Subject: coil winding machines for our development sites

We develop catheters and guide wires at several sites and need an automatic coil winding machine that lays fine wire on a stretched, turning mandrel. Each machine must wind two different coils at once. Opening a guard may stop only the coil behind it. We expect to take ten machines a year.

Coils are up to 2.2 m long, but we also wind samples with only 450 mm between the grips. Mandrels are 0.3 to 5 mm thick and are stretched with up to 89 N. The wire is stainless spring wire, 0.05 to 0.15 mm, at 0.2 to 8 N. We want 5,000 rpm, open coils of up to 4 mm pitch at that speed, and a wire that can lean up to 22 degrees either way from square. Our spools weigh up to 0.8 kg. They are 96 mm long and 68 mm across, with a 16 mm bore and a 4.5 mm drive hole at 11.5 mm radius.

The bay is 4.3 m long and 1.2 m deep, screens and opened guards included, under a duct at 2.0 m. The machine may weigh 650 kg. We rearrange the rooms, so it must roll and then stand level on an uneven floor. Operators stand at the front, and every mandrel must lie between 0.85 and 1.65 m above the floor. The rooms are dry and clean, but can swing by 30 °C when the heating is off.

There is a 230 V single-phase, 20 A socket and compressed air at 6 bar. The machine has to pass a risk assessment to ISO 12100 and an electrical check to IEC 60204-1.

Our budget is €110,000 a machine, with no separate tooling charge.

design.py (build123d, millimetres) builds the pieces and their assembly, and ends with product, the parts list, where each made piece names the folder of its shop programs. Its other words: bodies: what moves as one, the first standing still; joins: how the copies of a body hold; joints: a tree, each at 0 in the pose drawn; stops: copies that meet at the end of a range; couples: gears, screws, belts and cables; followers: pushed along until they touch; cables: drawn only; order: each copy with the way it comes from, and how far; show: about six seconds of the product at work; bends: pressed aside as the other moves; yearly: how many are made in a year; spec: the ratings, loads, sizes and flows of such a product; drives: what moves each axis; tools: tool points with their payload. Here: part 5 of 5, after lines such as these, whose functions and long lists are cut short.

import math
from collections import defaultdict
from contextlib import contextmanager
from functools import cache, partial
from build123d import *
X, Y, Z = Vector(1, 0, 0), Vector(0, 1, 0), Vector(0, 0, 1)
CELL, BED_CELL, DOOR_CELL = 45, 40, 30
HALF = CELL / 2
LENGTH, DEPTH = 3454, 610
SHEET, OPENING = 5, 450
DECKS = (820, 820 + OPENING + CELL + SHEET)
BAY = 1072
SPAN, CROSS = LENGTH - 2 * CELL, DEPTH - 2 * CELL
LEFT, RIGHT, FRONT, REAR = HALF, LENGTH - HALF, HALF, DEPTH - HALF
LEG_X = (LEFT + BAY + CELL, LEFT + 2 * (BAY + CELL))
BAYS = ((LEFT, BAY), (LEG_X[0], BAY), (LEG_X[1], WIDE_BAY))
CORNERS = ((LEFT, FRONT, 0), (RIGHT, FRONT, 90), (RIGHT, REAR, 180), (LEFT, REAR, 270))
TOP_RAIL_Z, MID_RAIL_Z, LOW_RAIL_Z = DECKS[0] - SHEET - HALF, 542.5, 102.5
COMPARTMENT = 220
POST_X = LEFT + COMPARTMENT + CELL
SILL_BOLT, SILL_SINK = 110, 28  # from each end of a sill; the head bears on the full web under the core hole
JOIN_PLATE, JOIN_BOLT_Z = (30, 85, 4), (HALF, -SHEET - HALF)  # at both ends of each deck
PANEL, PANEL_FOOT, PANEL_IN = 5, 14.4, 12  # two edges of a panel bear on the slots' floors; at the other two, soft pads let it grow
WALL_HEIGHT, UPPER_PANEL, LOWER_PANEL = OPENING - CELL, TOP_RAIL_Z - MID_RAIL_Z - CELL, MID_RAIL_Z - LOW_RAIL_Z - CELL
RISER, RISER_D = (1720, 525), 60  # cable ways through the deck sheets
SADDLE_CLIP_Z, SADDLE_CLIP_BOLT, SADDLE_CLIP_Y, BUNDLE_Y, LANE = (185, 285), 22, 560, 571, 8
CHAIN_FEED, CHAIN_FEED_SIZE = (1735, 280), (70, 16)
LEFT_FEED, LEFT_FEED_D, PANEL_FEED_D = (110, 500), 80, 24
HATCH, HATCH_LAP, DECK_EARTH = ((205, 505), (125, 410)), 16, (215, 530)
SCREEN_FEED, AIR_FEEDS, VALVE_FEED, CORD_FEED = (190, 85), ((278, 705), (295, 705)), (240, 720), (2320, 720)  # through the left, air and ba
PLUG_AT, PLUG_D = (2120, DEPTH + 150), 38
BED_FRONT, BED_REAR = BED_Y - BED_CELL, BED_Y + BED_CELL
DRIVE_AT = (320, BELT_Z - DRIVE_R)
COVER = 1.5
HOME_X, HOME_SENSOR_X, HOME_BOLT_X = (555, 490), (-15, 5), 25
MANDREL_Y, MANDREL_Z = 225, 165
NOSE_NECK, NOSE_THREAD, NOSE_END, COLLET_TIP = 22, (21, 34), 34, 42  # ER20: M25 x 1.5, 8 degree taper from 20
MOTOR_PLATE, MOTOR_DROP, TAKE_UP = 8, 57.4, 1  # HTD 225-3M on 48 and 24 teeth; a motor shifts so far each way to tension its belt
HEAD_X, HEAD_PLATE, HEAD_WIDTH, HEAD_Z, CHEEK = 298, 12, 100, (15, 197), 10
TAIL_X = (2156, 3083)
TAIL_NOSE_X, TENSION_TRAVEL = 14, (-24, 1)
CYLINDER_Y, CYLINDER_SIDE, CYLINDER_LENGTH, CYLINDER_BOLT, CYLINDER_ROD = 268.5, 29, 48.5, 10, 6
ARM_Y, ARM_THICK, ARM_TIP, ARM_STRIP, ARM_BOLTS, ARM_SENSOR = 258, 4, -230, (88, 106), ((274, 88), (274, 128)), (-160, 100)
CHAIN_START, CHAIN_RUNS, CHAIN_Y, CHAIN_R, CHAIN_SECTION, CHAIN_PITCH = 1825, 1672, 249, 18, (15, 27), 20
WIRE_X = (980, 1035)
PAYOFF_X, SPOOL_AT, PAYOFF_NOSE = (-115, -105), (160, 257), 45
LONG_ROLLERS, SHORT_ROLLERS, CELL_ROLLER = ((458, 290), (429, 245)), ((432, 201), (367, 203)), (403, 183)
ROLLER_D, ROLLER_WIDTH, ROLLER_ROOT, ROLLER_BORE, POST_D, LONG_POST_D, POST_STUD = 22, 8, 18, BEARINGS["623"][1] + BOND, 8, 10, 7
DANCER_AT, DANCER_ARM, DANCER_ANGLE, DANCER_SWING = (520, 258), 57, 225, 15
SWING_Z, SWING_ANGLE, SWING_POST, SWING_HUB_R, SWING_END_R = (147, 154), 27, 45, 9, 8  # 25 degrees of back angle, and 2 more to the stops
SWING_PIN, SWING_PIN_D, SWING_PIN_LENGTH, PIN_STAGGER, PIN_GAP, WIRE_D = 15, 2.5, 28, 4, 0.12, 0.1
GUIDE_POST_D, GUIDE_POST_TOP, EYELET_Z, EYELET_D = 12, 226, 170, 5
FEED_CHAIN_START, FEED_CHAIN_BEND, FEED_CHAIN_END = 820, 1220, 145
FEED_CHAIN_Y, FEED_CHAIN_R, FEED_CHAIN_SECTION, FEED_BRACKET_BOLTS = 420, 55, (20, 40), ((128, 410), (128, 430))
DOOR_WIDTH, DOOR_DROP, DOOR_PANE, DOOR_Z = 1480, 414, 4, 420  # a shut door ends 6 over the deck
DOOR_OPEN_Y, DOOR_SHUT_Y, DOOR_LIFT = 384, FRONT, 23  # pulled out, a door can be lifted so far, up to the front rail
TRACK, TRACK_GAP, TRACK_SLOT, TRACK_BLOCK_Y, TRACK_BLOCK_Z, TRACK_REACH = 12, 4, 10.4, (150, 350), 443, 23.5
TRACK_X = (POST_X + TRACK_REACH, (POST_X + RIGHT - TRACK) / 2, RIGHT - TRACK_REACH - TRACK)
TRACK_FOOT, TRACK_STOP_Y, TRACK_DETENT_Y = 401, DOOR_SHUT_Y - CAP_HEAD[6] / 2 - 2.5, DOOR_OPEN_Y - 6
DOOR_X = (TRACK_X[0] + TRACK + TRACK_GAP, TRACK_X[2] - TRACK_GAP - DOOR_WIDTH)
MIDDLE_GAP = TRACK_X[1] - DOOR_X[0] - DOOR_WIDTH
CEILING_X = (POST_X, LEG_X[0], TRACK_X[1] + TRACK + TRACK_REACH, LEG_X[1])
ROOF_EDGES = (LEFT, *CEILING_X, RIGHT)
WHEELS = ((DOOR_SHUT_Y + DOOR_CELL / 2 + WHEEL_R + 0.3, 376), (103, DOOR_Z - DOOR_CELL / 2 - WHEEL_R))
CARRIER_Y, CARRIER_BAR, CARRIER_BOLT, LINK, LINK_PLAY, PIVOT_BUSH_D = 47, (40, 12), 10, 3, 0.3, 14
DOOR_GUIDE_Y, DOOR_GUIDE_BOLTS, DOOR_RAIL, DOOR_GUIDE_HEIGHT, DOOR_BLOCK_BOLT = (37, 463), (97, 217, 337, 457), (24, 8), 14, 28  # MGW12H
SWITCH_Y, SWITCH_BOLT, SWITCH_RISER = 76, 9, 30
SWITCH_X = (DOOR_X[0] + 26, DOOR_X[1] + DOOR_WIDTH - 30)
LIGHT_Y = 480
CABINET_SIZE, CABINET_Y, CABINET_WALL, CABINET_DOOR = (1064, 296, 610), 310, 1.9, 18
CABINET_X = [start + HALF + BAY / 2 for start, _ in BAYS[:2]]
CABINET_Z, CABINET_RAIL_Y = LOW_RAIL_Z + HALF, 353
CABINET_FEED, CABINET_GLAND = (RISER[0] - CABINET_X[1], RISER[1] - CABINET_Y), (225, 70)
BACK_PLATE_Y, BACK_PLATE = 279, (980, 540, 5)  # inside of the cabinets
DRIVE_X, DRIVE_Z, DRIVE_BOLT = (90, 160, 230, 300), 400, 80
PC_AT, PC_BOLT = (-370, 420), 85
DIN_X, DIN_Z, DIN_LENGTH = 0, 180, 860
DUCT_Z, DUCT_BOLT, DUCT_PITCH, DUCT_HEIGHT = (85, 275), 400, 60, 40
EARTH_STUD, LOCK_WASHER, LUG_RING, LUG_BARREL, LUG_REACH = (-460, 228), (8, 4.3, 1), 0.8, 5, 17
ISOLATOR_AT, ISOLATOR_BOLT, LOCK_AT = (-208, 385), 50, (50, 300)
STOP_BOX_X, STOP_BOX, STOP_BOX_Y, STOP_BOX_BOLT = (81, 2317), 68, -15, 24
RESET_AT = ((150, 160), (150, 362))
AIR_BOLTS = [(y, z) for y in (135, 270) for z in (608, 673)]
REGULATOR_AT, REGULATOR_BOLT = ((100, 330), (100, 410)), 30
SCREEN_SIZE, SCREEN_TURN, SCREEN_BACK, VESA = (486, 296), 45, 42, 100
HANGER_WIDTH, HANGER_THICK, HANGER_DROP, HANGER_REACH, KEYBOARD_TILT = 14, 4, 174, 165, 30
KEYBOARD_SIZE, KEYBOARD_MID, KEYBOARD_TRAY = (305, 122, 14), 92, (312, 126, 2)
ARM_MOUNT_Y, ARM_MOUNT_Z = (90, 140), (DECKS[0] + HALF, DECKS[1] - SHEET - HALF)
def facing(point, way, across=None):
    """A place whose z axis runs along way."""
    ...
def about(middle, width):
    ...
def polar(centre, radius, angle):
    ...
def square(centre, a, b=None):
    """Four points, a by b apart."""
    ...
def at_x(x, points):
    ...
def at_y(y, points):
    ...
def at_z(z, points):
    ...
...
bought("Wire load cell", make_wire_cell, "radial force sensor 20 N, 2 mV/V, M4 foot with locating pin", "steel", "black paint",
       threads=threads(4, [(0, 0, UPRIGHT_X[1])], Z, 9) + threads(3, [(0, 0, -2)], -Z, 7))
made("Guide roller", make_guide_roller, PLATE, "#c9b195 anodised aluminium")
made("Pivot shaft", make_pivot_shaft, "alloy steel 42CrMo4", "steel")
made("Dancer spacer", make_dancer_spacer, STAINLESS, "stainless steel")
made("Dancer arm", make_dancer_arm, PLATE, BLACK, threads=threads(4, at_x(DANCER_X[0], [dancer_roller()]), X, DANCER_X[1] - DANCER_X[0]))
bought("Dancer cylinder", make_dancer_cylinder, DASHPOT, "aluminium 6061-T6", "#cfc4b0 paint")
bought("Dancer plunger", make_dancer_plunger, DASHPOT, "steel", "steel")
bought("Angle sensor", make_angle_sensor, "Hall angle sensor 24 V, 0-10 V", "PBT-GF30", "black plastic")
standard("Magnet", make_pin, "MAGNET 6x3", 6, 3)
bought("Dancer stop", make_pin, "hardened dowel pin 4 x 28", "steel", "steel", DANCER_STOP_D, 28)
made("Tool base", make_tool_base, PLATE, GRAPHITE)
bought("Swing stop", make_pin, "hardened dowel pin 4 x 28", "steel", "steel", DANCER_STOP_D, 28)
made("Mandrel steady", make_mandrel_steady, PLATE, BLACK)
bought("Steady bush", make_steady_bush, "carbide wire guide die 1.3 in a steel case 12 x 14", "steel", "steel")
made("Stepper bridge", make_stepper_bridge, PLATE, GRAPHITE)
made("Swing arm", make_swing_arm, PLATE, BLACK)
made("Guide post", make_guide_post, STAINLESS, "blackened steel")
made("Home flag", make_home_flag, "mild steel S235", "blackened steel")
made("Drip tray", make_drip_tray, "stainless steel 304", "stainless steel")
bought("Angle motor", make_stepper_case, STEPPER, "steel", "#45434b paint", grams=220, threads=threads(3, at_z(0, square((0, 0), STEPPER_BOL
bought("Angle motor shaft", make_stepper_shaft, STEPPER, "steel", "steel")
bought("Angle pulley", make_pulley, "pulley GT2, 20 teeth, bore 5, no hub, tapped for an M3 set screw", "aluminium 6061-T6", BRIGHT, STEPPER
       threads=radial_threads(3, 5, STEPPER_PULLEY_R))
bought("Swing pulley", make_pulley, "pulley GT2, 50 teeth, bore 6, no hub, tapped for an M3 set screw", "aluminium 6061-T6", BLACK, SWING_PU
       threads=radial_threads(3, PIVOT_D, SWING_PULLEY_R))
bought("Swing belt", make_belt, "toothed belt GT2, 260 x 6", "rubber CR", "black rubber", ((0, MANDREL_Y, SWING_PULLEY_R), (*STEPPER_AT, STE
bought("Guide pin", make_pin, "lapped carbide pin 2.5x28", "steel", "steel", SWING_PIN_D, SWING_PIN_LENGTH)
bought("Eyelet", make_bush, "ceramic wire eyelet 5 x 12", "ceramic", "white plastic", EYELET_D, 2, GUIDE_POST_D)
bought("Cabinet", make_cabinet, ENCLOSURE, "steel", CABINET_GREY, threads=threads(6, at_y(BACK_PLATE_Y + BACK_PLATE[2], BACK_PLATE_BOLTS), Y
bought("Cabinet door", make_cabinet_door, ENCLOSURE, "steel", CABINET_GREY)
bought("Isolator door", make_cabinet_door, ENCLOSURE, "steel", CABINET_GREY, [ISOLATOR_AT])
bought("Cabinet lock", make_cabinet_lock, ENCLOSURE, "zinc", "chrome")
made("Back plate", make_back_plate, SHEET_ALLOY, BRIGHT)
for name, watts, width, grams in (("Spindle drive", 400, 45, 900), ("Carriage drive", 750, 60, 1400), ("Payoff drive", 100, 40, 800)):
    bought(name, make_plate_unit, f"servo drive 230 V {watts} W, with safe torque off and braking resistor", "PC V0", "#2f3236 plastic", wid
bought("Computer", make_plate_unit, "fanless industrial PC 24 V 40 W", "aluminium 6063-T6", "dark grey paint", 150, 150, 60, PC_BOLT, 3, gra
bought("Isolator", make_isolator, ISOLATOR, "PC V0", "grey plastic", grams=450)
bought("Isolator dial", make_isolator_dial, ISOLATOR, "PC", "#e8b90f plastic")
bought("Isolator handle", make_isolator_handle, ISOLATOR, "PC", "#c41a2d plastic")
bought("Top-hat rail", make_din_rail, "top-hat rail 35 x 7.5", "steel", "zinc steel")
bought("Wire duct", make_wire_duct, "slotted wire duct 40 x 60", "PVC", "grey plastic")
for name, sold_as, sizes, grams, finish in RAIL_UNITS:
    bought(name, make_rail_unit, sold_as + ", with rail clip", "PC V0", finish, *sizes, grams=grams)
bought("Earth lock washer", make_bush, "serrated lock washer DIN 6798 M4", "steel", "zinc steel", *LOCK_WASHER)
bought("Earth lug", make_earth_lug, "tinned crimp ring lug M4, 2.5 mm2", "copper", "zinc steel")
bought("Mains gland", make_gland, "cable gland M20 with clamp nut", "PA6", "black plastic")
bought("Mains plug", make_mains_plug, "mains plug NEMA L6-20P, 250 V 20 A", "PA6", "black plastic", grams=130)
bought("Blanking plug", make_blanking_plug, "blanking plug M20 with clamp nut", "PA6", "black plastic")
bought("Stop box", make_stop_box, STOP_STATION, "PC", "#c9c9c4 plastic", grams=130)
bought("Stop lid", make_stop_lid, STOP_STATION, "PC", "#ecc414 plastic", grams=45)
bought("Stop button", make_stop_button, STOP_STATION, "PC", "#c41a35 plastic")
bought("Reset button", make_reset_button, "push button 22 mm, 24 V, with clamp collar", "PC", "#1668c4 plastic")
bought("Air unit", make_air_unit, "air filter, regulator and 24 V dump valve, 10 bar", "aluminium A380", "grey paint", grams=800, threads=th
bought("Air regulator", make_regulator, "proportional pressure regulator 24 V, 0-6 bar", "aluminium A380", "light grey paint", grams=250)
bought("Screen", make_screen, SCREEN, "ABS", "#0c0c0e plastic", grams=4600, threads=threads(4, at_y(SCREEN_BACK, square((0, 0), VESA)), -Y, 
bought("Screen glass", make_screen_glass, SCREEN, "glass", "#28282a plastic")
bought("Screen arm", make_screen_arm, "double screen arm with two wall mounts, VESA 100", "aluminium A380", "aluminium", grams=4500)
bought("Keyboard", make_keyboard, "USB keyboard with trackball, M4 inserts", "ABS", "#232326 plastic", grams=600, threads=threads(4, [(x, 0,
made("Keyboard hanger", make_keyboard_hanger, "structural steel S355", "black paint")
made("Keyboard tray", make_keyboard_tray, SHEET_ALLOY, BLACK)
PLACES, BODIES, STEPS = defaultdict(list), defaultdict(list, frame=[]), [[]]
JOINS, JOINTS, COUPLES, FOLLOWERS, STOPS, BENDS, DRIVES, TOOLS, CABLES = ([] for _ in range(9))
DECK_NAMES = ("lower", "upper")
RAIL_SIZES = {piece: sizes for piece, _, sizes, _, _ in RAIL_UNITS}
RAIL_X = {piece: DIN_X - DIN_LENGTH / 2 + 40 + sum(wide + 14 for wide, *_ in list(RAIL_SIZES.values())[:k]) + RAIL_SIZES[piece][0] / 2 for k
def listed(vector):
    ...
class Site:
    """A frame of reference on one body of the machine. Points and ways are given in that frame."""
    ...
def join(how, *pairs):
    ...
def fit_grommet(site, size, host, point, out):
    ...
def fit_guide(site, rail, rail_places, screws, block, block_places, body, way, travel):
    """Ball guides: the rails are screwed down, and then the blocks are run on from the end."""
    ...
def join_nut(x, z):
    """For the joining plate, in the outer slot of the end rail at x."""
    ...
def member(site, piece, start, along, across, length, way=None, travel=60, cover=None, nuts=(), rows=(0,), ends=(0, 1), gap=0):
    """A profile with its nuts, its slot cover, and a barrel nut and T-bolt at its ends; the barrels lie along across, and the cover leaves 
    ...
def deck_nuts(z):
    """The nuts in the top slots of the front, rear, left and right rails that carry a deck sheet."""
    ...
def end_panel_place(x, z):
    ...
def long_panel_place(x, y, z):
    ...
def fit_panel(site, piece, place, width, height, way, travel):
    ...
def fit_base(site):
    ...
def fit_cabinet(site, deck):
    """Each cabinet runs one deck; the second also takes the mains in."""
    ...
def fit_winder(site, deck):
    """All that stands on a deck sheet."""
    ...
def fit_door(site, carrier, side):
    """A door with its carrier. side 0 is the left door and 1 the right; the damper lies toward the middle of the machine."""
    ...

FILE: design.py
def track_nuts(x):
    """The nuts in the underside of the ceiling rail at x, for door tracks, door guides and the light."""
    ys = [y + (-14 if x == POST_X else 14) for y in TRACK_BLOCK_Y] if x in (POST_X, CEILING_X[2], RIGHT) else [LIGHT_Y] if x in LEG_X else []
    return [("Frame nut M5", (x, y, OPENING), -Z) for y in ys] + [("Frame nut M4", (x, y, OPENING), -Z) for y in DOOR_GUIDE_BOLTS if x in LEG_X]

def fit_doors(site, level):
    """Three tracks under the ceiling rails, with the wheels on which the two doors slide out."""
    wheels, pivots = [], []
    for x, rail_x, sides in zip(TRACK_X, (POST_X, CEILING_X[2], RIGHT), ((1,), (-1, 1), (-1,))):
        way = X if rail_x > x else -X
        face = x + TRACK * (rail_x > x)
        with site.aside(-Z):
            site.fit("Door track", None, Pos(x, 0, 0))
            site.fit_all("Track block", way, [facing((face, y, TRACK_BLOCK_Z), Z, way) for y in TRACK_BLOCK_Y], 10)
            site.screws("Cap", 5, 45, [Vector(face, y, TRACK_BLOCK_Z) + way * 36 for y in TRACK_BLOCK_Y], -way)
            for side in sides:
                out, (name, gap, length) = X * side, (("Short", TRACK_GAP, 35), ("Long", MIDDLE_GAP, 12))[len(sides) - 1]
                feet = [Vector(x + TRACK * (side > 0), y, z) for y, z in WHEELS]
                if side == sides[0] and len(sides) > 1:
                    site.screws("Set", 5, 25, [(x + TRACK / 2 + 12.5, y, z) for y, z in WHEELS], -X)
                site.fit_all(f"{name} wheel axle", out, [facing(foot, out) for foot in feet], 10)
                for foot in feet:
                    body, centre = f"{level} door wheel {len(wheels) + 1}", foot + out * (gap + DOOR_CELL / 2)
                    wheels.append(site.at(body=body).fit("Door wheel", out, facing(centre, out), 20))
                    site.joint(body, "hinge", centre, X)
                site.screws("Button", 5, length, [foot + out * axle_length(gap) for foot in feet], -out)
        site.screws("Sunk", 5, 25, [Vector(point) - Z * 2 * (OPENING - TRACK_BLOCK_Z) for _, point, _ in track_nuts(rail_x)], Z)
    for side, x in enumerate(DOOR_X):
        name = f"{level} {('left', 'right')[side]} door"
        door, slide, middle = site.at(Pos(x, DOOR_OPEN_Y, DOOR_Z), name), name + " slide", (x + DOOR_WIDTH / 2, DOOR_OPEN_Y, DOOR_Z)
        carrier = door.at(body=slide)
        fit_guide(site, "Door rail", [facing((LEG_X[side], DOOR_GUIDE_Y[0], OPENING), -Z, Y)], ("Cap", 4, 12, [(LEG_X[side], y, OPENING - 3.5) for y in DOOR_GUIDE_BOLTS], Z),
                  "Door block", [facing((LEG_X[side], DOOR_OPEN_Y + CARRIER_Y, OPENING), -Z, Y)], slide, -Y, DOOR_GUIDE_Y[1])
        with site.aside(-Y, DOOR_GUIDE_Y[1]):
            stile, catch, screws = fit_door(door, carrier, side)
        carrier.fit("Carrier spacer", Y, Pos(LEG_X[side] - x, CARRIER_Y, 0), 45)
        carrier.screws("Cap", 3, 25, [(u, CARRIER_Y + v, -CARRIER_BAR[1] / 2) for u, v in carrier_bolts(side)], Z)
        pivots += screws
        detent = catch.replace("Door catch", "Door detent")
        BENDS.append([catch, detent])
        STOPS.append({"joint": name, "at": 90, "between": [catch, detent]})
        site.joint(slide, "slide", middle, -Y, range=[0, DOOR_OPEN_Y - DOOR_SHUT_Y])
        site.at(body=slide).joint(name, "hinge", middle, X, range=[-DOOR_LIFT, 90], holds_by=[stile, wheels[4 * side + 1]], after={slide: DOOR_OPEN_Y - DOOR_SHUT_Y})
    site.screws("Button", 5, 30, [(x + TRACK / 2, TRACK_STOP_Y, TRACK_FOOT) for x in TRACK_X], Z)
    detents = site.fit_all("Track detent", -Z, [Pos(x + TRACK / 2, TRACK_DETENT_Y, TRACK_FOOT) for x in TRACK_X], 18)
    BENDS.extend([detents[k], pivot] for k, pivot in zip((0, 1, 1, 2), pivots))
    site.fit("Light bar", -Z, Pos(0, LIGHT_Y, OPENING))
    site.screws("Button", 5, 12, [(x, LIGHT_Y, OPENING - 4) for x in LEG_X], Z)


def fit_ceiling(site, deck):
    """The rails over a deck, with the inner posts and the doors hanging from them."""
    z = OPENING + HALF
    front, rear, left, right = deck_nuts(OPENING + CELL)
    if deck:
        site.fit("Roof rail", None, facing((CELL, REAR, z), X, -Y))
    else:
        member(site, "Long rail", (CELL, REAR, z), X, Y, SPAN, nuts=rear)
    for k, way in ((3, X), (2, -X), (1, -X), (4, X)):
        x = ROOF_EDGES[k]
        member(site, "Cross rail", (x, CELL, z), Y, Z, CROSS, way, LENGTH - x if way == X else x, nuts=track_nuts(x))
        for pane in {3: (2, 3), 2: (1,), 1: (0,), 4: (4,)}[k] if deck else ():
            start, end = ROOF_EDGES[pane:pane + 2]
            fit_panel(site, ROOF_PANES[pane], Pos(start + HALF, CELL, z), end - start - CELL, CROSS, *((-X, end) if pane < 3 else (X, LENGTH - start)))
    if deck:
        site.fit("Roof rail", X, facing((CELL, FRONT, z), X, -Z), LENGTH)
    else:
        member(site, "Long rail", (CELL, FRONT, z), X, Y, SPAN, X, LEG_X[1], -Y, front)
    for x, y, way, cover in ((LEG_X[0], REAR, -X, None), (LEG_X[1], REAR, X, None), (POST_X, FRONT, -X, -Y)):
        member(site, "Post", (x, y, 0), Z, Y, OPENING, way, LENGTH - x if way == X else x, cover, ends=(1,))
    corners = {}
    for x, out, across, nuts in ((LEFT, -X, X, left), (RIGHT, X, -Z, right)):
        if deck:
            with site.aside(out, 40):
                rail = site.fit("Roof end rail", None, facing((x, CELL, z), Y, across))
                site.slot_nuts(track_nuts(x), -Y, (x, CELL, z))
                for _, y, turn in (corner for corner in CORNERS if corner[0] == x):
                    corners[x, y] = site.fit("Roof corner", Y if y == REAR else -Y, Pos(x, y, z) * Rot(0, 0, turn))
                    join("clamp", (corners[x, y], rail), (corners[x, y], "Roof rail-1" if y == REAR else "Roof rail-2"))
        else:
            mounts = [("Frame nut M8", (0, y, z), -X) for y in ARM_MOUNT_Y] * (x == LEFT)
            member(site, "Cross rail", (x, CELL, z), Y, -out, CROSS, Z, 60, X if x == RIGHT else None, nuts + track_nuts(x) + mounts + join_nut(x, z), gap=JOIN_PLATE[0])
    fit_doors(site, DECK_NAMES[deck])
    return corners


def fit_enclosure(site, deck):
    drop = OPENING + CELL
    for start, width in BAYS:
        member(site, "Bay sill" if width == BAY else "Wide bay sill", (start + HALF, REAR, HALF), X, Y, width, Y, 60)
    member(site, "Front sill", (CELL, FRONT, HALF), X, Y, COMPARTMENT, Z, drop, -Y)
    member(site, "End sill", (LEFT, CELL, HALF), Y, -X, CROSS, Z, drop, nuts=[("Frame nut M8", (0, y, HALF), -X) for y in ARM_MOUNT_Y] * (1 - deck) + join_nut(LEFT, HALF))
    member(site, "End sill", (RIGHT, CELL, HALF), Y, -X, CROSS, Z, drop, X, join_nut(RIGHT, HALF), gap=JOIN_PLATE[0])
    posts = site.fit_all(("Lower corner post", "Upper corner post")[deck], Z, [Pos(x, y, 0) * Rot(0, 0, turn) for x, y, turn in CORNERS], 60)
    site.screws("Cap", 8, 30, at_z(CELL - SILL_SINK, sum(deck_bolts(), [])), -Z)
    for x, out in ((0, -X), (LENGTH, X)):
        site.fit("Joining plate", out, facing((x, DEPTH / 2, 0), out, Z.cross(out)))
        site.screws("Button", 8, 12, [Vector(x, DEPTH / 2, z) + out * JOIN_PLATE[2] for z in JOIN_BOLT_Z], -out)
    walls = [(piece, long_panel_place(start + HALF, REAR, CELL), width) for piece, (start, width) in zip(("Rear panel", ("Riser panel", "Rear panel")[deck], "Wide rear panel"), BAYS)]
    walls += [("End pane", end_panel_place(RIGHT, CELL), CROSS), ("Left panel", end_panel_place(LEFT, CELL), CROSS),
              (("Button panel", "Front panel")[deck], long_panel_place(CELL, FRONT, CELL), COMPARTMENT)]
    *_, left, front = [fit_panel(site, piece, place, width, WALL_HEIGHT, Z, drop) for piece, place, width in walls]
    with site.aside(Z, drop + 20):
        corners = fit_ceiling(site, deck)
    strips = []
    for x, way in ((POST_X + HALF, X), (RIGHT - HALF, -X)):
        strips.append(site.fit("Post strip", way, facing((x, FRONT, 0), Z, way), 90))  # in beside the actuator under the open door
        site.from_front()
    join("glue", *zip(strips, (f"Post-{len(PLACES['Post'])}", posts[1])))
    face = LEFT - PANEL / 2
    fit_grommet(site, "Panel", left, (face, *SCREEN_FEED), -X)
    site.fit("Hatch cover", -X, Pos(face, 0, 0))
    site.screws("Button", 4, 6, at_x(face - COVER, hatch_bolts()), X)
    if deck:
        join("clamp", *[(corners[x, y], post) for (x, y, _), post in zip(CORNERS, posts)])
    else:
        buttons = site.fit_all("Reset button", -Y, [facing(point, -Y, X) for point in at_y(FRONT - PANEL / 2, RESET_AT)], 45)
        join("clamp", *[(button, front) for button in buttons])
        site.fit_all("Cable saddle", -Y, [Pos(RISER[0], REAR - PANEL / 2, z) for z in SADDLE_CLIP_Z])
        site.screws("Button", 4, 12, at_y(REAR + PANEL / 2, clip_bolts()), -Y)


def fit_controls(site):
    for x in STOP_BOX_X:
        box = site.at(Pos(x, STOP_BOX_Y, TOP_RAIL_Z - HALF))
        box.put([box.add("Stop box"), box.add("Stop lid"), box.add("Stop button", facing((0, 0, -STOP_BOX / 2), -Y))], -Z)
        box.screws("Cap", 5, 12, [(u, FRONT - STOP_BOX_Y, -5) for u in about(0, 2 * STOP_BOX_BOLT)], Z, STOP_BOX + 12)
        box.from_front()
    site.fit("Screen arm", -X)
    site.screws("Button", 8, 20, [(-10, y, z) for y in ARM_MOUNT_Y for z in ARM_MOUNT_Z], X)
    for deck in range(2):
        screen = site.at(screen_place(deck))
        tray = screen.at(tray_place())
        with screen.aside(Y * -1, 40):
            tray.fit("Keyboard tray")
            screen.fit_all("Keyboard hanger", -Z, [Pos(x, 0, 0) for x in about(0, VESA)], 10)
            tray.fit("Keyboard", Z, Pos(0, 0, KEYBOARD_TRAY[2]), 10)
            tray.screws("Button", 4, 12, [(x, 0, -HANGER_THICK) for x in about(0, VESA)], Z)
        screen.put([screen.add("Screen"), screen.add("Screen glass")], -Y)
        screen.screws("Button", 4, 16, at_y(SCREEN_BACK + HANGER_THICK + 4, square((0, 0), VESA)), -Y)
    site.fit("Mains plug", Z, facing((*PLUG_AT, PLUG_D / 2), -X))


FLOOR = Site()
fit_base(FLOOR)
for deck in range(2):
    fit_cabinet(FLOOR.at(Pos(CABINET_X[deck], CABINET_Y, CABINET_Z)), deck)
for deck, height in enumerate(DECKS):
    fit_winder(FLOOR.at(Pos(0, 0, height)), deck)
    fit_enclosure(FLOOR.at(Pos(0, 0, height)), deck)
fit_controls(FLOOR)


# ================================================================ cables, tubes, mandrel and wire
MOTOR, SIGNAL, AIR, LEADS, EARTH = "#1c1c1e rubber", "#8f9092 plastic", "#2f6fc0 plastic", "#26409a plastic", "#6fae2a plastic"
RACEWAY_Z = 752
WIRE_SENSES = (1, -1, -1, 1, -1, 1)


def cable(d, finish, corners):
    """A cable along straight runs; each corner is bent to three diameters."""
    ways = [(b - a).normalized() for (_, a), (_, b) in zip(corners, corners[1:])]
    through = [(*corners[0], ways[0])]
    for (body, point), before, after in zip(corners[1:], ways, ways[1:]):
        setback = 3 * d * math.tan(math.radians(before.get_angle(after) / 2))
        for place, way in ((point - before * setback, before), (point + after * setback, after)):
            if (place - through[-1][1]).length > 0.5:
                through.append((body, place, way))
    through.append((*corners[-1], ways[-1]))
    CABLES.append({"d": d, "finish": finish, "through": [[body, listed(point), listed(way)] for body, point, way in through]})


class Loom:
    """The cables of one deck, which leave its cabinet through the roof and run under the lower deck sheet."""

    def __init__(self, deck):
        self.deck, self.roof, self.left, self.middle = deck, 0, 0, 0
        self.cabinet, self.site = FLOOR.at(Pos(CABINET_X[deck], CABINET_Y, CABINET_Z)), FLOOR.at(Pos(0, 0, DECKS[deck]))

    def source(self, unit):
        """From a servo drive, by its number, or another unit in the cabinet, to the raceway."""
        k, self.roof = self.roof, self.roof + 1
        (u, v), level = lane(CABINET_FEED, k, 5), 520 + 3 * k
        if unit in RAIL_X:
            wide, high, deep, _ = RAIL_SIZES[unit]
            x, y, z = RAIL_X[unit] + (wide - 10) * (k % 9 / 8 - 0.5), BACK_PLATE_Y - deep + 18, DIN_Z + 0.39 * high
            start = [(x, y, z), (x, 130, z), (x, 130, level), (u, v, level)]
        else:
            x, z = (PC_AT[0], PC_AT[1] + 75) if unit == "Computer" else (DRIVE_X[unit], DRIVE_Z + 70)
            start = [(x, 240, z), (x, 240, level + 10), (u, v, level + 10)]
        return self.cabinet.run(*start, (u, v, RACEWAY_Z + 2 * (k % 5) - CABINET_Z))

    def left_lane(self):
        self.left += 1
        return lane(LEFT_FEED, 3 + 14 * self.deck + self.left, 6)

    def to_left(self, start, height):
        """On from the raceway and up into the closed compartment, to that height over the deck."""
        x, y = self.left_lane()
        return start + FLOOR.run((x, y, start[-1][1].Z)) + self.site.run((x, y, height))

    def from_left(self, start):
        """From the compartment down to the raceway."""
        x, y = self.left_lane()
        return start + FLOOR.run((x, y, start[-1][1].Z), (x, y, RACEWAY_Z + 12))

    def to_chain(self, start, point, under):
        """On from the raceway and up through the deck sheet at point; the upper deck's bundle leans back past the lower carriage."""
        k, self.middle = self.middle, self.middle + 1
        level = start[-1][1].Z
        if not self.deck:
            return start + FLOOR.run((point[0] - 70, point[1], level), (*point, level))[not under:]
        x, y = RISER[0] + 7 * (k % 4 - 1.5), 7 * (k // 4) - 3.5
        way = FLOOR.run((x, RISER[1] + 15 + y, level + 40)) if abs(start[-1][1].X - x) < 40 else FLOOR.run((x, RISER[1] + 15 + y, level))
        way += FLOOR.at(Pos(x, y, DECKS[0])).run((0, RISER[1] + 15, 70), (0, BUNDLE_Y, 170), (0, BUNDLE_Y, 300), (0, RISER[1], 400))
        return start + way + (self.site.run((x, RISER[1] + y, -30 - 2 * k), (*point, -30 - 2 * k)) if under else self.site.run((*point, -40)))


def wire_tailstock(loom, air):
    deck, site = loom.deck, loom.site
    stock = site.at(Pos(TAIL_X[deck], 0, 0), f"{DECK_NAMES[deck]} tailstock")
    slide = stock.at(body=f"{DECK_NAMES[deck]} tension")
    far, near, turn = CHAIN_Y + CHAIN_R, CHAIN_Y - CHAIN_R, chain_bend(deck) + CHAIN_R
    ends = ((6, MOTOR, loom.source(1), 47, stock.run((80, near, 47), (45, near, 72), (0, near, 72), (0, 268, 72), (0, 268, 118)) + slide.run((32, 260, 118))),
            (4, SIGNAL, loom.source("Input output block"), 54, stock.run((118, near, 54), (99, near, 72.5), (79, near, 72.5), (79, 276, 72.5), (79, 276, 117))),
            (4, AIR, air, 60, stock.run((128, near, 60), (128, 246, 72.5), (131, 265, 72.5), (131, 265, 118), (105, 265, 142), (105, 265, 151))))  # to the port at the rod's end
    for k, (d, finish, start, z, end) in enumerate(ends):
        feed = (CHAIN_FEED[0] + 20 - 16 * k, CHAIN_FEED[1])
        cable(d, finish, loom.to_chain(start, feed, True) + site.run((*feed, z), (CHAIN_START - 35, far, z), (turn, far, z), (turn, near, z)) + end)
    cable(2, SIGNAL, stock.run((111, 274, 117), (111, 281.5, 117), (111, 281.5, 142)) + slide.run((81, CYLINDER_Y, 142), (81, CYLINDER_Y, MANDREL_Z - 7)))
    cable(3, MOTOR, stock.run(*at_z(ARM_SENSOR[1], [(ARM_SENSOR[0] - 40, ARM_Y - 4.5), (ARM_TIP - 14, ARM_Y - 4.5), (ARM_TIP - 14, 273.5), (ARM_TIP + 30, 264.5), (-40, 264.5), (-15, 280), (93, 280)]), (93, 274, 117)))


def wire_carriage(loom, air):
    site, low, high = loom.site, FEED_CHAIN_SECTION[0] / 2, FEED_CHAIN_SECTION[0] / 2 + 2 * FEED_CHAIN_R
    car = site.at(Pos(WIRE_X[loom.deck], 0, 0), f"{DECK_NAMES[loom.deck]} carriage")
    mouth, bend = WIRE_X[loom.deck] + FEED_CHAIN_START, WIRE_X[loom.deck] + FEED_CHAIN_BEND
    ends = ((6, MOTOR, loom.source(3), [(62, 409, 176), (62, 325, 176), (-128, 325, 176), (-128, 325, 257), (-128, 184, 257), (-214, 184, 257)]),
            (5, MOTOR, loom.source("Stepper drive"), [(76, 416, 168), (88, 330, 168), (88, 280, 168)]),
            (5, SIGNAL, loom.source("Input output block"), [(54, 423, 165), (54, 478, 165), (-59, 478, 165), (-59, 417, 163)]),
            (4, AIR, air, [(45, 429, 180), (45, 545, 180), (-23, 545, 180), (-23, 545, 199)]))
    for k, (d, finish, start, end) in enumerate(ends):
        (x, y, _), feed = end[0], (RISER[0] + LANE * (k - 1.5), RISER[1] - 17)
        chain = site.run((*feed, 28), (feed[0], y, 28), (mouth - 30, y, low), (bend, y, low))
        chain += site.run(*[(u, y, z) for u, z in (polar((bend, low + FEED_CHAIN_R), FEED_CHAIN_R + 1, angle) for angle in range(-75, 90, 30))], (bend, y, high))
        cable(d, finish, loom.to_chain(start, feed, False) + chain + car.run((x, y, high), *end))
    cable(2, SIGNAL, car.run((-58, 383, 163), (-58, 340, 172), (-20, 340, 183), (-20, CELL_ROLLER[0] - 7, CELL_ROLLER[1])))
    cable(3, SIGNAL, car.run((-59, 401, 164), (-59, 401, 202), (-55, DANCER_AT[0], 202), (-55, DANCER_AT[0], DANCER_AT[1] - 10)))


def drop(unit, duct, y):
    """From a unit's terminals through the nearest slot of the lower (0) or upper (1) duct; a servo drive goes by its number."""
    if unit in RAIL_X:
        x, z = RAIL_X[unit], DIN_Z + (duct - 0.5) * RAIL_SIZES[unit][1]
    else:
        x, z = {"Computer": (PC_AT[0], PC_AT[1] - 75), "Isolator": (ISOLATOR_AT[0], ISOLATOR_AT[1] - 40)}.get(unit) or (DRIVE_X[unit], DRIVE_Z - 70)
    slot, mouth = DUCT_PITCH * round(x / DUCT_PITCH), DUCT_Z[duct] + math.copysign(DUCT_HEIGHT / 2 + 4, z - DUCT_Z[duct])
    return [(x, y, z), (slot, y, mouth)] if unit in range(len(DRIVE_X)) or unit in RAIL_X and abs(slot - x) > RAIL_SIZES[unit][0] / 2 - 2 else [(slot, y, z)]


def wire_cabinet(cabinet, deck):
    """The leads from unit to unit, each at its own depth and height in a duct."""
    drives = range(len(DRIVE_X))
    lower = [("Terminals", "Breakers"), ("Breakers", "Power supply"), ("Mains filter", "Contactors"), ("Contactors", "Safety relay"), ("Power supply", "Fuses"),
             *[("Fuses", unit) for unit in ("Safety relay", "Motion controller", "Input output block", "Stepper drive")], ("Safety relay", "Stepper drive"), ("Safety relay", "Input output block")]
    upper = [("Fuses", "Computer"), ("Breakers", "Mains filter"), *[("Contactors", drive) for drive in drives], ("Computer", "Motion controller"),
             ("Motion controller", "Input output block"), ("Motion controller", "Stepper drive"), ("Safety relay", 0), ("Motion controller", 0), *zip(drives, drives[1:])]
    for duct, leads in enumerate((lower, [("Isolator", "Terminals")] * deck + upper)):
        for k, ends in enumerate(leads):
            y, z = BACK_PLATE_Y - 20 - 3.5 * (k % 9), DUCT_Z[duct] + 5 * (k % 4 - 1.5)
            first, second = (drop(unit, duct, y) for unit in ends)
            cable(3, LEADS, cabinet.run(*first, (first[-1][0], y, z), (second[-1][0], y, z), *second[::-1]))
    (x, z), terminal, y, lug = EARTH_STUD, RAIL_X["Terminals"] - 25, BACK_PLATE_Y - 25, BACK_PLATE_Y - LOCK_WASHER[2] - LUG_BARREL / 2
    cable(3, EARTH, cabinet.run((terminal, y, DIN_Z + RAIL_SIZES["Terminals"][1] / 2), (terminal, y, z), (x + LUG_REACH + 15, lug, z), (x + LUG_REACH, lug, z)))


def wire_deck(deck):
    loom = Loom(deck)
    site, inputs = loom.site, "Input output block"
    plug_z = MANDREL_Z - MOTOR_DROP + 10
    cable(7, MOTOR, loom.to_left(loom.source(0), plug_z) + site.run((160, 420, plug_z), (160, 191, plug_z), (265, 191, plug_z)))
    cable(7, MOTOR, loom.to_left(loom.source(2), 22) + site.run((220, 480, 22), (385, 480, 22), (385, 515, 153), (DRIVE_AT[0], 515, 153), (DRIVE_AT[0], 549, 153)))
    for k, x in enumerate(HOME_SENSOR_X):
        y, z = BED_FRONT - 10.5, 13 + 4 * k
        way = site.run((220, 500 + 5 * k, z), (355, 500 + 5 * k, z), (355, 330, z), (355, 305, 3.5), (360 - 12 * k, y, 3.5), (HOME_X[deck] + x, y, 3.5), (HOME_X[deck] + x, y, 61))
        cable(3, MOTOR, loom.to_left(loom.source(inputs), z) + way)
    z = SWITCH_RISER + 6
    cable(4, MOTOR, loom.to_left(loom.source("Safety relay"), 13) + site.run((220, 470, 13), (335, 470, 13), (335, 330, 13), (335, 305, 3), (335, 160, 3), (315, 120, z), (315, SWITCH_Y, z), (SWITCH_X[0] - 18, SWITCH_Y, z)))
    cable(4, MOTOR, loom.to_left(loom.source("Safety relay"), 13) + site.run((220, 560, 13), (420, 562.5, 3), (3405, 562.5, 3), (3405, 160, 3), (3402, 120, z), (3402, SWITCH_Y, z), (SWITCH_X[1] + 18, SWITCH_Y, z)))
    cable(4, SIGNAL, loom.to_left(loom.source("Fuses"), OPENING - 10) + site.run((220, LIGHT_Y, OPENING - 10), (LEG_X[0] + 21, LIGHT_Y, OPENING - 10)))
    (x, first), (_, second) = REGULATOR_AT
    cable(5, SIGNAL, loom.to_left(loom.source(inputs), 110) + site.run((x, second, 110), (x, second, 79)))
    cable(4, SIGNAL, site.run((x, second - 12, 79), (x, second - 12, 100), (x, first, 100), (x, first, 79)))
    x, z = RESET_AT[deck]
    cable(4, SIGNAL, loom.to_left(loom.source("Safety relay"), z + DECKS[0] - DECKS[deck]) + FLOOR.run((x, 120, DECKS[0] + z), (x, FRONT + 32, DECKS[0] + z)))
    y, z = SCREEN_FEED
    screen = FLOOR.at(screen_place(deck)).run((120, 130, 60), (120, SCREEN_BACK - 1, 60))
    cable(7, MOTOR, loom.to_left(loom.source("Computer"), z) + site.run((60, 440, z), (65, y, z), (-70, y, z)) + screen)
    keys = FLOOR.at(screen_place(deck) * tray_place()).run((20, 60, 8), (20, 84, 8))
    cable(3, MOTOR, keys + FLOOR.at(screen_place(deck)).run((20, 32, -135), (20, 32, -104)))
    start, x = loom.source("Safety relay"), STOP_BOX_X[deck]
    level = start[-1][1].Z
    cable(5, SIGNAL, start + FLOOR.run((x + 60, 250, level), (x, 120, level), (x, STOP_BOX_Y + 61, level)))

    x, y = REGULATOR_AT[1]
    feed, outlet = AIR_FEEDS[deck], 640 - 12 * deck
    supply = FLOOR.run((LEFT - 32, AIR_BOLTS[-1][0] - 9, outlet), (LEFT - 32, feed[0], outlet), (LEFT - 32, *feed), (70, *feed), (70, feed[0], RACEWAY_Z - 8 + 6 * deck))
    cable(4, AIR, loom.to_left(supply, 45) + site.run((x, y + 55, 45), (x, y + 21, 45)))
    cable(4, AIR, site.run((x, y - 21, 45), (x, first + 21, 45)))
    tail, dancer = (loom.from_left(site.run((x + 21, y, 60), (x + 50 + 8 * k, y, 60))) for k, (x, y) in enumerate(REGULATOR_AT))
    (x, y), z = DECK_EARTH, LOCK_WASHER[2] + LUG_BARREL / 2
    cable(3, EARTH, loom.to_left(loom.source("Terminals"), 30) + site.run((x - 55, y, 30), (x - LUG_REACH - 18, y, z), (x - LUG_REACH, y, z)))
    wire_tailstock(loom, tail)
    wire_carriage(loom, dancer)
    if deck:
        other = FLOOR.at(Pos(CABINET_X[0], CABINET_Y, CABINET_Z))
        for k, d, finish, unit in ((22, 8, MOTOR, "Terminals"), (21, 5, SIGNAL, "Safety relay")):
            (u, v), (_, high, deep, _), x = lane(CABINET_FEED, k, 5), RAIL_SIZES[unit], RAIL_X[unit]
            way = other.run((u, v, RACEWAY_Z - CABINET_Z), (u, v, 540), (x, 120, 540), (x, 120, DIN_Z + 0.39 * high), (x, BACK_PLATE_Y - deep + 18, DIN_Z + 0.39 * high))
            cable(d, finish, loom.source(unit) + way)
    else:
        valve = FLOOR.run((90, AIR_FEEDS[1][0] + 15, RACEWAY_Z), (90, *VALVE_FEED), (LEFT - 20, *VALVE_FEED), (LEFT - 20, VALVE_FEED[0], AIR_BOLTS[-1][1] - 11))
        cable(4, SIGNAL, loom.source("Safety relay") + valve)

    wire_cabinet(loom.cabinet, deck)
    level = DECK_NAMES[deck]
    cable(1, "steel", site.at(body=f"{level} head spindle").run((HEAD_X + 15, MANDREL_Y, MANDREL_Z)) + site.at(body=f"{level} tail spindle").run((TAIL_X[deck] + TAIL_NOSE_X - 15, MANDREL_Y, MANDREL_Z)))


def thread_wire():
    """From the spool round the six rollers and through the eyelet; from there it runs straight between the pins on to the mandrel."""
    car = FLOOR.at(Pos(WIRE_X[0], 0, DECKS[0]), "lower carriage")
    swing, root = car.at(body="lower wire angle"), ROLLER_ROOT / 2 + 0.2
    rollers = (LONG_ROLLERS[1], LONG_ROLLERS[0], dancer_roller(), SHORT_ROLLERS[0], CELL_ROLLER, SHORT_ROLLERS[1])
    eyelet = (MANDREL_Y + SWING_POST + GUIDE_POST_D / 2, EYELET_Z)
    wheels = [(SPOOL_AT, -23.2, car)] + [(at, root * sense, car.at(body="lower dancer") if k == 2 else car) for k, (at, sense) in enumerate(zip(rollers, WIRE_SENSES))] + [(eyelet, 0, swing)]
    through, heading = [], None
    for (a, r, site), (b, s, following) in zip(wheels, wheels[1:]):
        leaving = math.degrees(math.atan2(b[1] - a[1], b[0] - a[0]) - math.asin((s - r) / math.dist(a, b)))
        half = [] if heading is None else [(a, r, site, heading + math.copysign((leaving - heading) * math.copysign(1, r) % 360 / 2, r))]
        for centre, radius, on, angle in half + [(a, r, site, leaving), (b, s, following, leaving)]:
            through.append([on.body, on.point((0, *polar(centre, radius, angle - 90))), listed((0, *polar((0, 0), 1, angle)))])
        heading = leaving
    mouth, lay = Vector(0, eyelet[0] - GUIDE_POST_D, EYELET_Z - 0.9), Vector(0, MANDREL_Y, MANDREL_Z + 0.55)
    through += [[swing.body, swing.point(point), listed((lay - mouth).normalized())] for point in (mouth, lay)]
    CABLES.append({"d": WIRE_D, "finish": "stainless steel", "through": through})


for deck in range(2):
    wire_deck(deck)
thread_wire()
GLAND_AT = (CABINET_X[1] + CABINET_SIZE[0] / 2, CABINET_Y + CABINET_GLAND[0], CABINET_Z + CABINET_GLAND[1])
cable(12, MOTOR, FLOOR.at(Pos(CABINET_X[1], CABINET_Y, CABINET_Z)).run((ISOLATOR_AT[0], 235, ISOLATOR_AT[1] + 39), (ISOLATOR_AT[0], 235, 480), (ISOLATOR_AT[0], 90, 480), (440, 90, 480), (440, 90, CABINET_GLAND[1]), (440, *CABINET_GLAND))
      + FLOOR.at(Pos(*GLAND_AT)).run((70, 0, 0), (95, 0, 80), (85, 0, 230), (60, 0, 380), (CORD_FEED[0] - GLAND_AT[0], -10, CORD_FEED[1] - GLAND_AT[2]))
      + FLOOR.run((CORD_FEED[0], DEPTH + 40, CORD_FEED[1]), (CORD_FEED[0], PLUG_AT[1], PLUG_D / 2), (*PLUG_AT, PLUG_D / 2)))

def copies(name):
    piece = MAKERS[name]()
    return [place * piece for place in PLACES[name]]


if __name__ == "__main__":
    assembly = Compound(children=[
        *copies("Long rail"),  # Long rail
        *copies("Cross rail"),  # Cross rail
        *copies("Bay rail"),  # Bay rail
        *copies("Wide bay rail"),  # Wide bay rail
        *copies("Bay sill"),  # Bay sill
        *copies("Wide bay sill"),  # Wide bay sill
        *copies("End sill"),  # End sill
        *copies("Front sill"),  # Front sill
        *copies("Lower corner post"),  # Lower corner post
        *copies("Upper corner post"),  # Upper corner post
        *copies("Roof rail"),  # Roof rail
        *copies("Roof end rail"),  # Roof end rail
        *copies("Deep rail"),  # Deep rail
        *copies("Leg"),  # Leg
        *copies("Corner leg"),  # Corner leg
        *copies("Post"),  # Post
        *copies("Deck sheet"),  # Deck sheet
        *copies("Joining plate"),  # Joining plate
        *copies("Long slot cover"),  # Long slot cover
        *copies("End slot cover"),  # End slot cover
        *copies("Half slot cover"),  # Half slot cover
        *copies("Sill slot cover"),  # Sill slot cover
        *copies("Post slot cover"),  # Post slot cover
        *copies("Leg slot cover"),  # Leg slot cover
        *copies("Barrel nut"),  # Barrel nut
        *copies("T-bolt"),  # T-bolt
        *copies("Frame nut M4"),  # Frame nut M4
        *copies("Frame nut M5"),  # Frame nut M5
        *copies("Frame nut M8"),  # Frame nut M8
        *copies("Bed nut M4"),  # Bed nut M4
        *copies("Bed nut M6"),  # Bed nut M6
        *copies("Roof corner"),  # Roof corner
        *copies("Caster housing"),  # Caster housing
        *copies("Caster thumbwheel"),  # Caster thumbwheel
        *copies("Caster foot"),  # Caster foot
        *copies("Caster swivel"),  # Caster swivel
        *copies("Upper end panel"),  # Upper end panel
        *copies("Air panel"),  # Air panel
        *copies("Lower end panel"),  # Lower end panel
        *copies("Upper bay panel"),  # Upper bay panel
        *copies("Lower bay panel"),  # Lower bay panel
        *copies("Rear panel"),  # Rear panel
        *copies("Riser panel"),  # Riser panel
        *copies("Wide rear panel"),  # Wide rear panel
        *copies("Left panel"),  # Left panel
        *copies("Hatch cover"),  # Hatch cover
        *copies("Front panel"),  # Front panel
        *copies("Button panel"),  # Button panel
        *copies("Roof pane A"),  # Roof pane A
        *copies("Roof pane B"),  # Roof pane B
        *copies("Roof pane C"),  # Roof pane C
        *copies("Roof pane D"),  # Roof pane D
        *copies("Roof pane E"),  # Roof pane E
        *copies("End pane"),  # End pane
        *copies("Partition"),  # Partition
        *copies("Panel pad"),  # Panel pad
        *copies("Panel grommet"),  # Panel grommet
        *copies("Riser grommet"),  # Riser grommet
        *copies("Compartment grommet"),  # Compartment grommet
        *copies("Cabinet grommet"),  # Cabinet grommet
        *copies("Slot grommet"),  # Slot grommet
        *copies("Cable saddle"),  # Cable saddle
        *copies("Door bar"),  # Door bar
        *copies("Door top"),  # Door top
        *copies("Door stile"),  # Door stile
        *copies("Door pane"),  # Door pane
        *copies("Gap pane"),  # Gap pane
        *copies("Post strip"),  # Post strip
        *copies("Door handle"),  # Door handle
        *copies("Door track"),  # Door track
        *copies("Track block"),  # Track block
        *copies("Door wheel"),  # Door wheel
        *copies("Short pivot bush"),  # Short pivot bush
        *copies("Carrier link"),  # Carrier link
        *copies("Carrier bar"),  # Carrier bar
        *copies("Carrier spacer"),  # Carrier spacer
        *copies("Door damper"),  # Door damper
        *copies("Door damper shaft"),  # Door damper shaft
        *copies("Door rail"),  # Door rail
        *copies("Door block"),  # Door block
        *copies("Pane screw"),  # Pane screw
        *copies("Short wheel axle"),  # Short wheel axle
        *copies("Long wheel axle"),  # Long wheel axle
        *copies("Washer"),  # Washer
        *copies("Washer M4"),  # Washer M4
        *copies("Washer M5"),  # Washer M5
        *copies("Door cap"),  # Door cap
        *copies("Door detent"),  # Door detent
        *copies("Door catch"),  # Door catch
        *copies("Track detent"),  # Track detent
        *copies("Switch riser"),  # Switch riser
        *copies("Switch head"),  # Switch head
        *copies("Switch actuator"),  # Switch actuator
        *copies("Actuator head"),  # Actuator head
        *copies("Light bar"),  # Light bar
        *copies("Bed"),  # Bed
        *copies("Tail rail"),  # Tail rail
        *copies("Nut bar"),  # Nut bar
        *copies("Buffer block"),  # Buffer block
        *copies("Drive plate"),  # Drive plate
        *copies("Drive guard"),  # Drive guard
        *copies("Front idler plate"),  # Front idler plate
        *copies("Rear idler plate"),  # Rear idler plate
        *copies("Idler bridge"),  # Idler bridge
        *copies("Idler lid"),  # Idler lid
        *copies("Top idler"),  # Top idler
        *copies("Low idler"),  # Low idler
        *copies("Home bracket"),  # Home bracket
        *copies("Guide rail"),  # Guide rail
        *copies("Guide block"),  # Guide block
        *copies("Bumper"),  # Bumper
        *copies("Gearmotor"),  # Gearmotor
        *copies("Gearmotor shaft"),  # Gearmotor shaft
        *copies("Drive pulley"),  # Drive pulley
        *copies("Jack screw"),  # Jack screw
        *copies("Carriage belt"),  # Carriage belt
        *copies("Proximity sensor"),  # Proximity sensor
        *copies("Limit sensor"),  # Limit sensor
        *copies("Carriage chain"),  # Carriage chain
        *copies("Carriage chain bracket"),  # Carriage chain bracket
        *copies("Tail chain bracket"),  # Tail chain bracket
        *copies("Lower tail chain"),  # Lower tail chain
        *copies("Upper tail chain"),  # Upper tail chain
        *copies("Bearing 6003 inner"),  # Bearing 6003 inner
        *copies("Bearing 6003 outer"),  # Bearing 6003 outer
        *copies("Bearing 6002 inner"),  # Bearing 6002 inner
        *copies("Bearing 6002 outer"),  # Bearing 6002 outer
        *copies("Bearing 6001 inner"),  # Bearing 6001 inner
        *copies("Bearing 6001 outer"),  # Bearing 6001 outer
        *copies("Bearing 623 inner"),  # Bearing 623 inner
        *copies("Bearing 623 outer"),  # Bearing 623 outer
        *copies("Bearing F686 inner"),  # Bearing F686 inner
        *copies("Bearing F686 outer"),  # Bearing F686 outer
        *copies("Spindle housing"),  # Spindle housing
        *copies("Spindle shaft"),  # Spindle shaft
        *copies("Nose cap"),  # Nose cap
        *copies("Motor plate"),  # Motor plate
        *copies("Spindle locknut"),  # Spindle locknut
        *copies("Collet"),  # Collet
        *copies("Collet nut"),  # Collet nut
        *copies("Spindle motor"),  # Spindle motor
        *copies("Spindle motor shaft"),  # Spindle motor shaft
        *copies("Payoff motor"),  # Payoff motor
        *copies("Payoff motor shaft"),  # Payoff motor shaft
        *copies("Spindle pulley"),  # Spindle pulley
        *copies("Motor pulley"),  # Motor pulley
        *copies("Spindle belt"),  # Spindle belt
        *copies("Head base"),  # Head base
        *copies("Head plate"),  # Head plate
        *copies("Head cheek"),  # Head cheek
        *copies("Saddle"),  # Saddle
        *copies("Slide pad"),  # Slide pad
        *copies("Tail plate"),  # Tail plate
        *copies("Tail end"),  # Tail end
        *copies("Tail tie"),  # Tail tie
        *copies("Carriage stop rod"),  # Carriage stop rod
        *copies("Slide stop rod"),  # Slide stop rod
        *copies("Tail cover"),  # Tail cover
        *copies("Slide plate"),  # Slide plate
        *copies("Tension lug"),  # Tension lug
        *copies("Limit arm"),  # Limit arm
        *copies("Tail stop"),  # Tail stop
        *copies("Clamp nut"),  # Clamp nut
        *copies("Clamp lever"),  # Clamp lever
        *copies("Slide rail"),  # Slide rail
        *copies("Slide block"),  # Slide block
        *copies("Tension cylinder"),  # Tension cylinder
        *copies("Tension rod"),  # Tension rod
        *copies("Mandrel load cell"),  # Mandrel load cell
        *copies("Amplifier board"),  # Amplifier board
        *copies("Board spacer"),  # Board spacer
        *copies("Carriage plate"),  # Carriage plate
        *copies("Belt clamp"),  # Belt clamp
        *copies("Upright"),  # Upright
        *copies("Payoff plate"),  # Payoff plate
        *copies("Payoff spacer"),  # Payoff spacer
        *copies("Spool shaft"),  # Spool shaft
        *copies("Spool holder"),  # Spool holder
        *copies("Spool coupling"),  # Spool coupling
        *copies("Drive pin"),  # Drive pin
        *copies("Spool collar"),  # Spool collar
        *copies("Spool"),  # Spool
        *copies("Spool wire"),  # Spool wire
        *copies("Long roller post"),  # Long roller post
        *copies("Short roller post"),  # Short roller post
        *copies("Dancer roller post"),  # Dancer roller post
        *copies("Wire load cell"),  # Wire load cell
        *copies("Guide roller"),  # Guide roller
        *copies("Pivot shaft"),  # Pivot shaft
        *copies("Dancer spacer"),  # Dancer spacer
        *copies("Dancer arm"),  # Dancer arm
        *copies("Dancer cylinder"),  # Dancer cylinder
        *copies("Dancer plunger"),  # Dancer plunger
        *copies("Angle sensor"),  # Angle sensor
        *copies("Magnet"),  # Magnet
        *copies("Dancer stop"),  # Dancer stop
        *copies("Tool base"),  # Tool base
        *copies("Swing stop"),  # Swing stop
        *copies("Mandrel steady"),  # Mandrel steady
        *copies("Steady bush"),  # Steady bush
        *copies("Stepper bridge"),  # Stepper bridge
        *copies("Swing arm"),  # Swing arm
        *copies("Guide post"),  # Guide post
        *copies("Home flag"),  # Home flag
        *copies("Drip tray"),  # Drip tray
        *copies("Angle motor"),  # Angle motor
        *copies("Angle motor shaft"),  # Angle motor shaft
        *copies("Angle pulley"),  # Angle pulley
        *copies("Swing pulley"),  # Swing pulley
        *copies("Swing belt"),  # Swing belt
        *copies("Guide pin"),  # Guide pin
        *copies("Eyelet"),  # Eyelet
        *copies("Cabinet"),  # Cabinet
        *copies("Cabinet door"),  # Cabinet door
        *copies("Isolator door"),  # Isolator door
        *copies("Cabinet lock"),  # Cabinet lock
        *copies("Back plate"),  # Back plate
        *copies("Spindle drive"),  # Spindle drive
        *copies("Carriage drive"),  # Carriage drive
        *copies("Payoff drive"),  # Payoff drive
        *copies("Computer"),  # Computer
        *copies("Isolator"),  # Isolator
        *copies("Isolator dial"),  # Isolator dial
        *copies("Isolator handle"),  # Isolator handle
        *copies("Top-hat rail"),  # Top-hat rail
        *copies("Wire duct"),  # Wire duct
        *copies("Terminals"),  # Terminals
        *copies("Breakers"),  # Breakers
        *copies("Mains filter"),  # Mains filter
        *copies("Contactors"),  # Contactors
        *copies("Safety relay"),  # Safety relay
        *copies("Power supply"),  # Power supply
        *copies("Fuses"),  # Fuses
        *copies("Motion controller"),  # Motion controller
        *copies("Input output block"),  # Input output block
        *copies("Stepper drive"),  # Stepper drive
        *copies("Earth lock washer"),  # Earth lock washer
        *copies("Earth lug"),  # Earth lug
        *copies("Mains gland"),  # Mains gland
        *copies("Mains plug"),  # Mains plug
        *copies("Blanking plug"),  # Blanking plug
        *copies("Stop box"),  # Stop box
        *copies("Stop lid"),  # Stop lid
        *copies("Stop button"),  # Stop button
        *copies("Reset button"),  # Reset button
        *copies("Air unit"),  # Air unit
        *copies("Air regulator"),  # Air regulator
        *copies("Screen"),  # Screen
        *copies("Screen glass"),  # Screen glass
        *copies("Screen arm"),  # Screen arm
        *copies("Keyboard"),  # Keyboard
        *copies("Keyboard hanger"),  # Keyboard hanger
        *copies("Keyboard tray"),  # Keyboard tray
        *copies("Button screw M4x6"),  # Button screw M4x6
        *copies("Button screw M4x8"),  # Button screw M4x8
        *copies("Button screw M4x10"),  # Button screw M4x10
        *copies("Button screw M4x12"),  # Button screw M4x12
        *copies("Button screw M4x16"),  # Button screw M4x16
        *copies("Button screw M4x20"),  # Button screw M4x20
        *copies("Button screw M4x25"),  # Button screw M4x25
        *copies("Button screw M5x10"),  # Button screw M5x10
        *copies("Button screw M5x12"),  # Button screw M5x12
        *copies("Button screw M5x20"),  # Button screw M5x20
        *copies("Button screw M5x30"),  # Button screw M5x30
        *copies("Button screw M5x35"),  # Button screw M5x35
        *copies("Button screw M6x12"),  # Button screw M6x12
        *copies("Button screw M6x20"),  # Button screw M6x20
        *copies("Button screw M6x45"),  # Button screw M6x45
        *copies("Button screw M8x12"),  # Button screw M8x12
        *copies("Button screw M8x20"),  # Button screw M8x20
        *copies("Cap screw M3x6"),  # Cap screw M3x6
        *copies("Cap screw M3x8"),  # Cap screw M3x8
        *copies("Cap screw M3x10"),  # Cap screw M3x10
        *copies("Cap screw M3x12"),  # Cap screw M3x12
        *copies("Cap screw M3x14"),  # Cap screw M3x14
        *copies("Cap screw M3x25"),  # Cap screw M3x25
        *copies("Cap screw M4x12"),  # Cap screw M4x12
        *copies("Cap screw M4x16"),  # Cap screw M4x16
        *copies("Cap screw M4x20"),  # Cap screw M4x20
        *copies("Cap screw M4x30"),  # Cap screw M4x30
        *copies("Cap screw M4x35"),  # Cap screw M4x35
        *copies("Cap screw M4x60"),  # Cap screw M4x60
        *copies("Cap screw M5x12"),  # Cap screw M5x12
        *copies("Cap screw M5x16"),  # Cap screw M5x16
        *copies("Cap screw M5x20"),  # Cap screw M5x20
        *copies("Cap screw M5x25"),  # Cap screw M5x25
        *copies("Cap screw M5x45"),  # Cap screw M5x45
        *copies("Cap screw M6x16"),  # Cap screw M6x16
        *copies("Cap screw M6x20"),  # Cap screw M6x20
        *copies("Cap screw M6x25"),  # Cap screw M6x25
        *copies("Cap screw M6x50"),  # Cap screw M6x50
        *copies("Cap screw M6x90"),  # Cap screw M6x90
        *copies("Cap screw M8x30"),  # Cap screw M8x30
        *copies("Set screw M3x3"),  # Set screw M3x3
        *copies("Set screw M3x6"),  # Set screw M3x6
        *copies("Set screw M4x5"),  # Set screw M4x5
        *copies("Set screw M4x8"),  # Set screw M4x8
        *copies("Set screw M5x25"),  # Set screw M5x25
        *copies("Sunk screw M3x8"),  # Sunk screw M3x8
        *copies("Sunk screw M3x12"),  # Sunk screw M3x12
        *copies("Sunk screw M4x20"),  # Sunk screw M4x20
        *copies("Sunk screw M5x12"),  # Sunk screw M5x12
        *copies("Sunk screw M5x25"),  # Sunk screw M5x25
    ])


def both(moves):
    """The same move on both decks; a pair gives the lower and the upper deck's values."""
    return {f"{level} {joint}": value[deck] if isinstance(value, tuple) else value for joint, value in moves.items() for deck, level in enumerate(DECK_NAMES)}


SLID = DOOR_OPEN_Y - DOOR_SHUT_Y
TURNS = {"head spindle": 3600, "tail spindle": 3600, "payoff": -540, **{f"roller {k}": 1380 * sense for k, sense in enumerate(WIRE_SENSES, 1)}}

product = {
    "name": "Two-deck mandrel coil winder",
    "yearly": 10,
    "pieces": PIECES,
    "bodies": dict(BODIES),
    # The screws of clamp hubs and collars and the back nuts of glands and buttons are not drawn
    # Screws in parts that turn or travel, and the doors' pivot screws, get medium thread-locker.
    "joins": JOINS,
    "joints": JOINTS,
    "stops": STOPS,
    "couples": COUPLES,
    "followers": FOLLOWERS,
    "bends": BENDS,
    "drives": DRIVES,
    "tools": TOOLS,
    # Supply rails
    #   230 V 20 A: plug, mains cord, gland, isolator, terminals with earth; a link cable feeds the first cabinet. Each deck: C10 and C4 breakers, filter.
    #   230 V 10 A for the drives of a deck: through two contactors in series, which its safety relay holds in.
    #   24 V 10 A for each deck: its power supply on the C4 breaker, 6.5 A in use. Fused branches: computer and screen 4 A, stepper drive 2 A, controller 1 A,
    #     safety relay with switches and dump valve 2 A, light 1 A, regulators 1 A, sensors and amplifier boards 1 A; the last two pass the input block.
    #   5 V 15 mA for a load cell: the regulator on its amplifier board.
    #   Air 5.5 bar: filter, regulator and dump valve, then a tube to the two proportional regulators of each deck.
    #   Earth: from the terminals to a lug on each back plate and each deck sheet, and through its own cable to each motor.
    #   EtherCAT: computer, motion controller, input block, stepper drive, and from drive to drive.
    #   Safe torque off: a pair from the safety relay to the stepper drive, and one to the first servo drive and on to the others.
    # Loads and sensors of a deck; each servo's one cable carries power, earth and encoder, and braking is electrical
    #   Head spindle: spindle drive 1, 8.4 A peak, 7 mm cable through the left compartment.
    #   Tail spindle: spindle drive 2, 8.4 A peak, 6 mm cable through the tail chain.
    #   Carriage: carriage drive, 15 A peak, 7 mm cable through the left compartment.
    #   Payoff: payoff drive, 2.7 A peak, 6 mm cable through the carriage chain.
    #   Wire angle and its encoder: stepper drive, 1 A, 5 mm cable through the carriage chain.
    #   Tension and dancer cylinders: a regulator each, set by an analogue output; 4 mm tubes through the chains.
    #   Mandrel load cell, right limit sensor: amplifier board on the limit arm, then through the tail chain to the input block.
    #   Wire load cell, dancer angle sensor: amplifier board on the upright, then through the carriage chain to the input block.
    #   Home and left limit sensors: a 3 mm cable each to the input block.
    #   Door switches, reset button: the deck's safety relay. It tells the controller at once, through the input block; the axes brake in step within 0.1 s,
    #     and after 0.2 s it takes the torque off all five drives and opens the contactors. The mandrel stays stretched.
    #   Stop buttons: two of the four contacts for each deck's relay, both buttons in series, through a link cable of their own; both decks stop as for a door.
    #   Dump valve: through the stop circuits' delayed contacts of both relays, so it vents 1 s after a stop, at standstill, and opens again only on a reset.
    "cables": CABLES,
    "order": STEPS[0],
    "show": [
        {"move": both({"left door slide": SLID, "right door slide": SLID, "carriage": (-400, -500), "tension": -12}), "seconds": 1},
        {"move": both({"left door": 90, "right door": 90, "wire angle": 20, "dancer": -8, "tension": -9}), "seconds": 0.7},
        {"move": both({**TURNS, "carriage": (850, 1700), "dancer": 8}), "seconds": 3.5, "steady": True},
        {"move": both({"left door": 0, "right door": 0, "wire angle": 0, "dancer": 0, "tension": 0, "carriage": (400, 800)}), "seconds": 0.8},
        {"move": both({"left door slide": 0, "right door slide": 0, "carriage": 0}), "seconds": 0.8},
    ],
    "spec": {"grams": 540000, "volts": 230, "watts": 4600,
             "loads": [{"on": "Collet-1", "newtons": 89, "way": [1, 0, 0], "at": [HEAD_X + COLLET_TIP, MANDREL_Y, DECKS[0] + MANDREL_Z]}]},
}
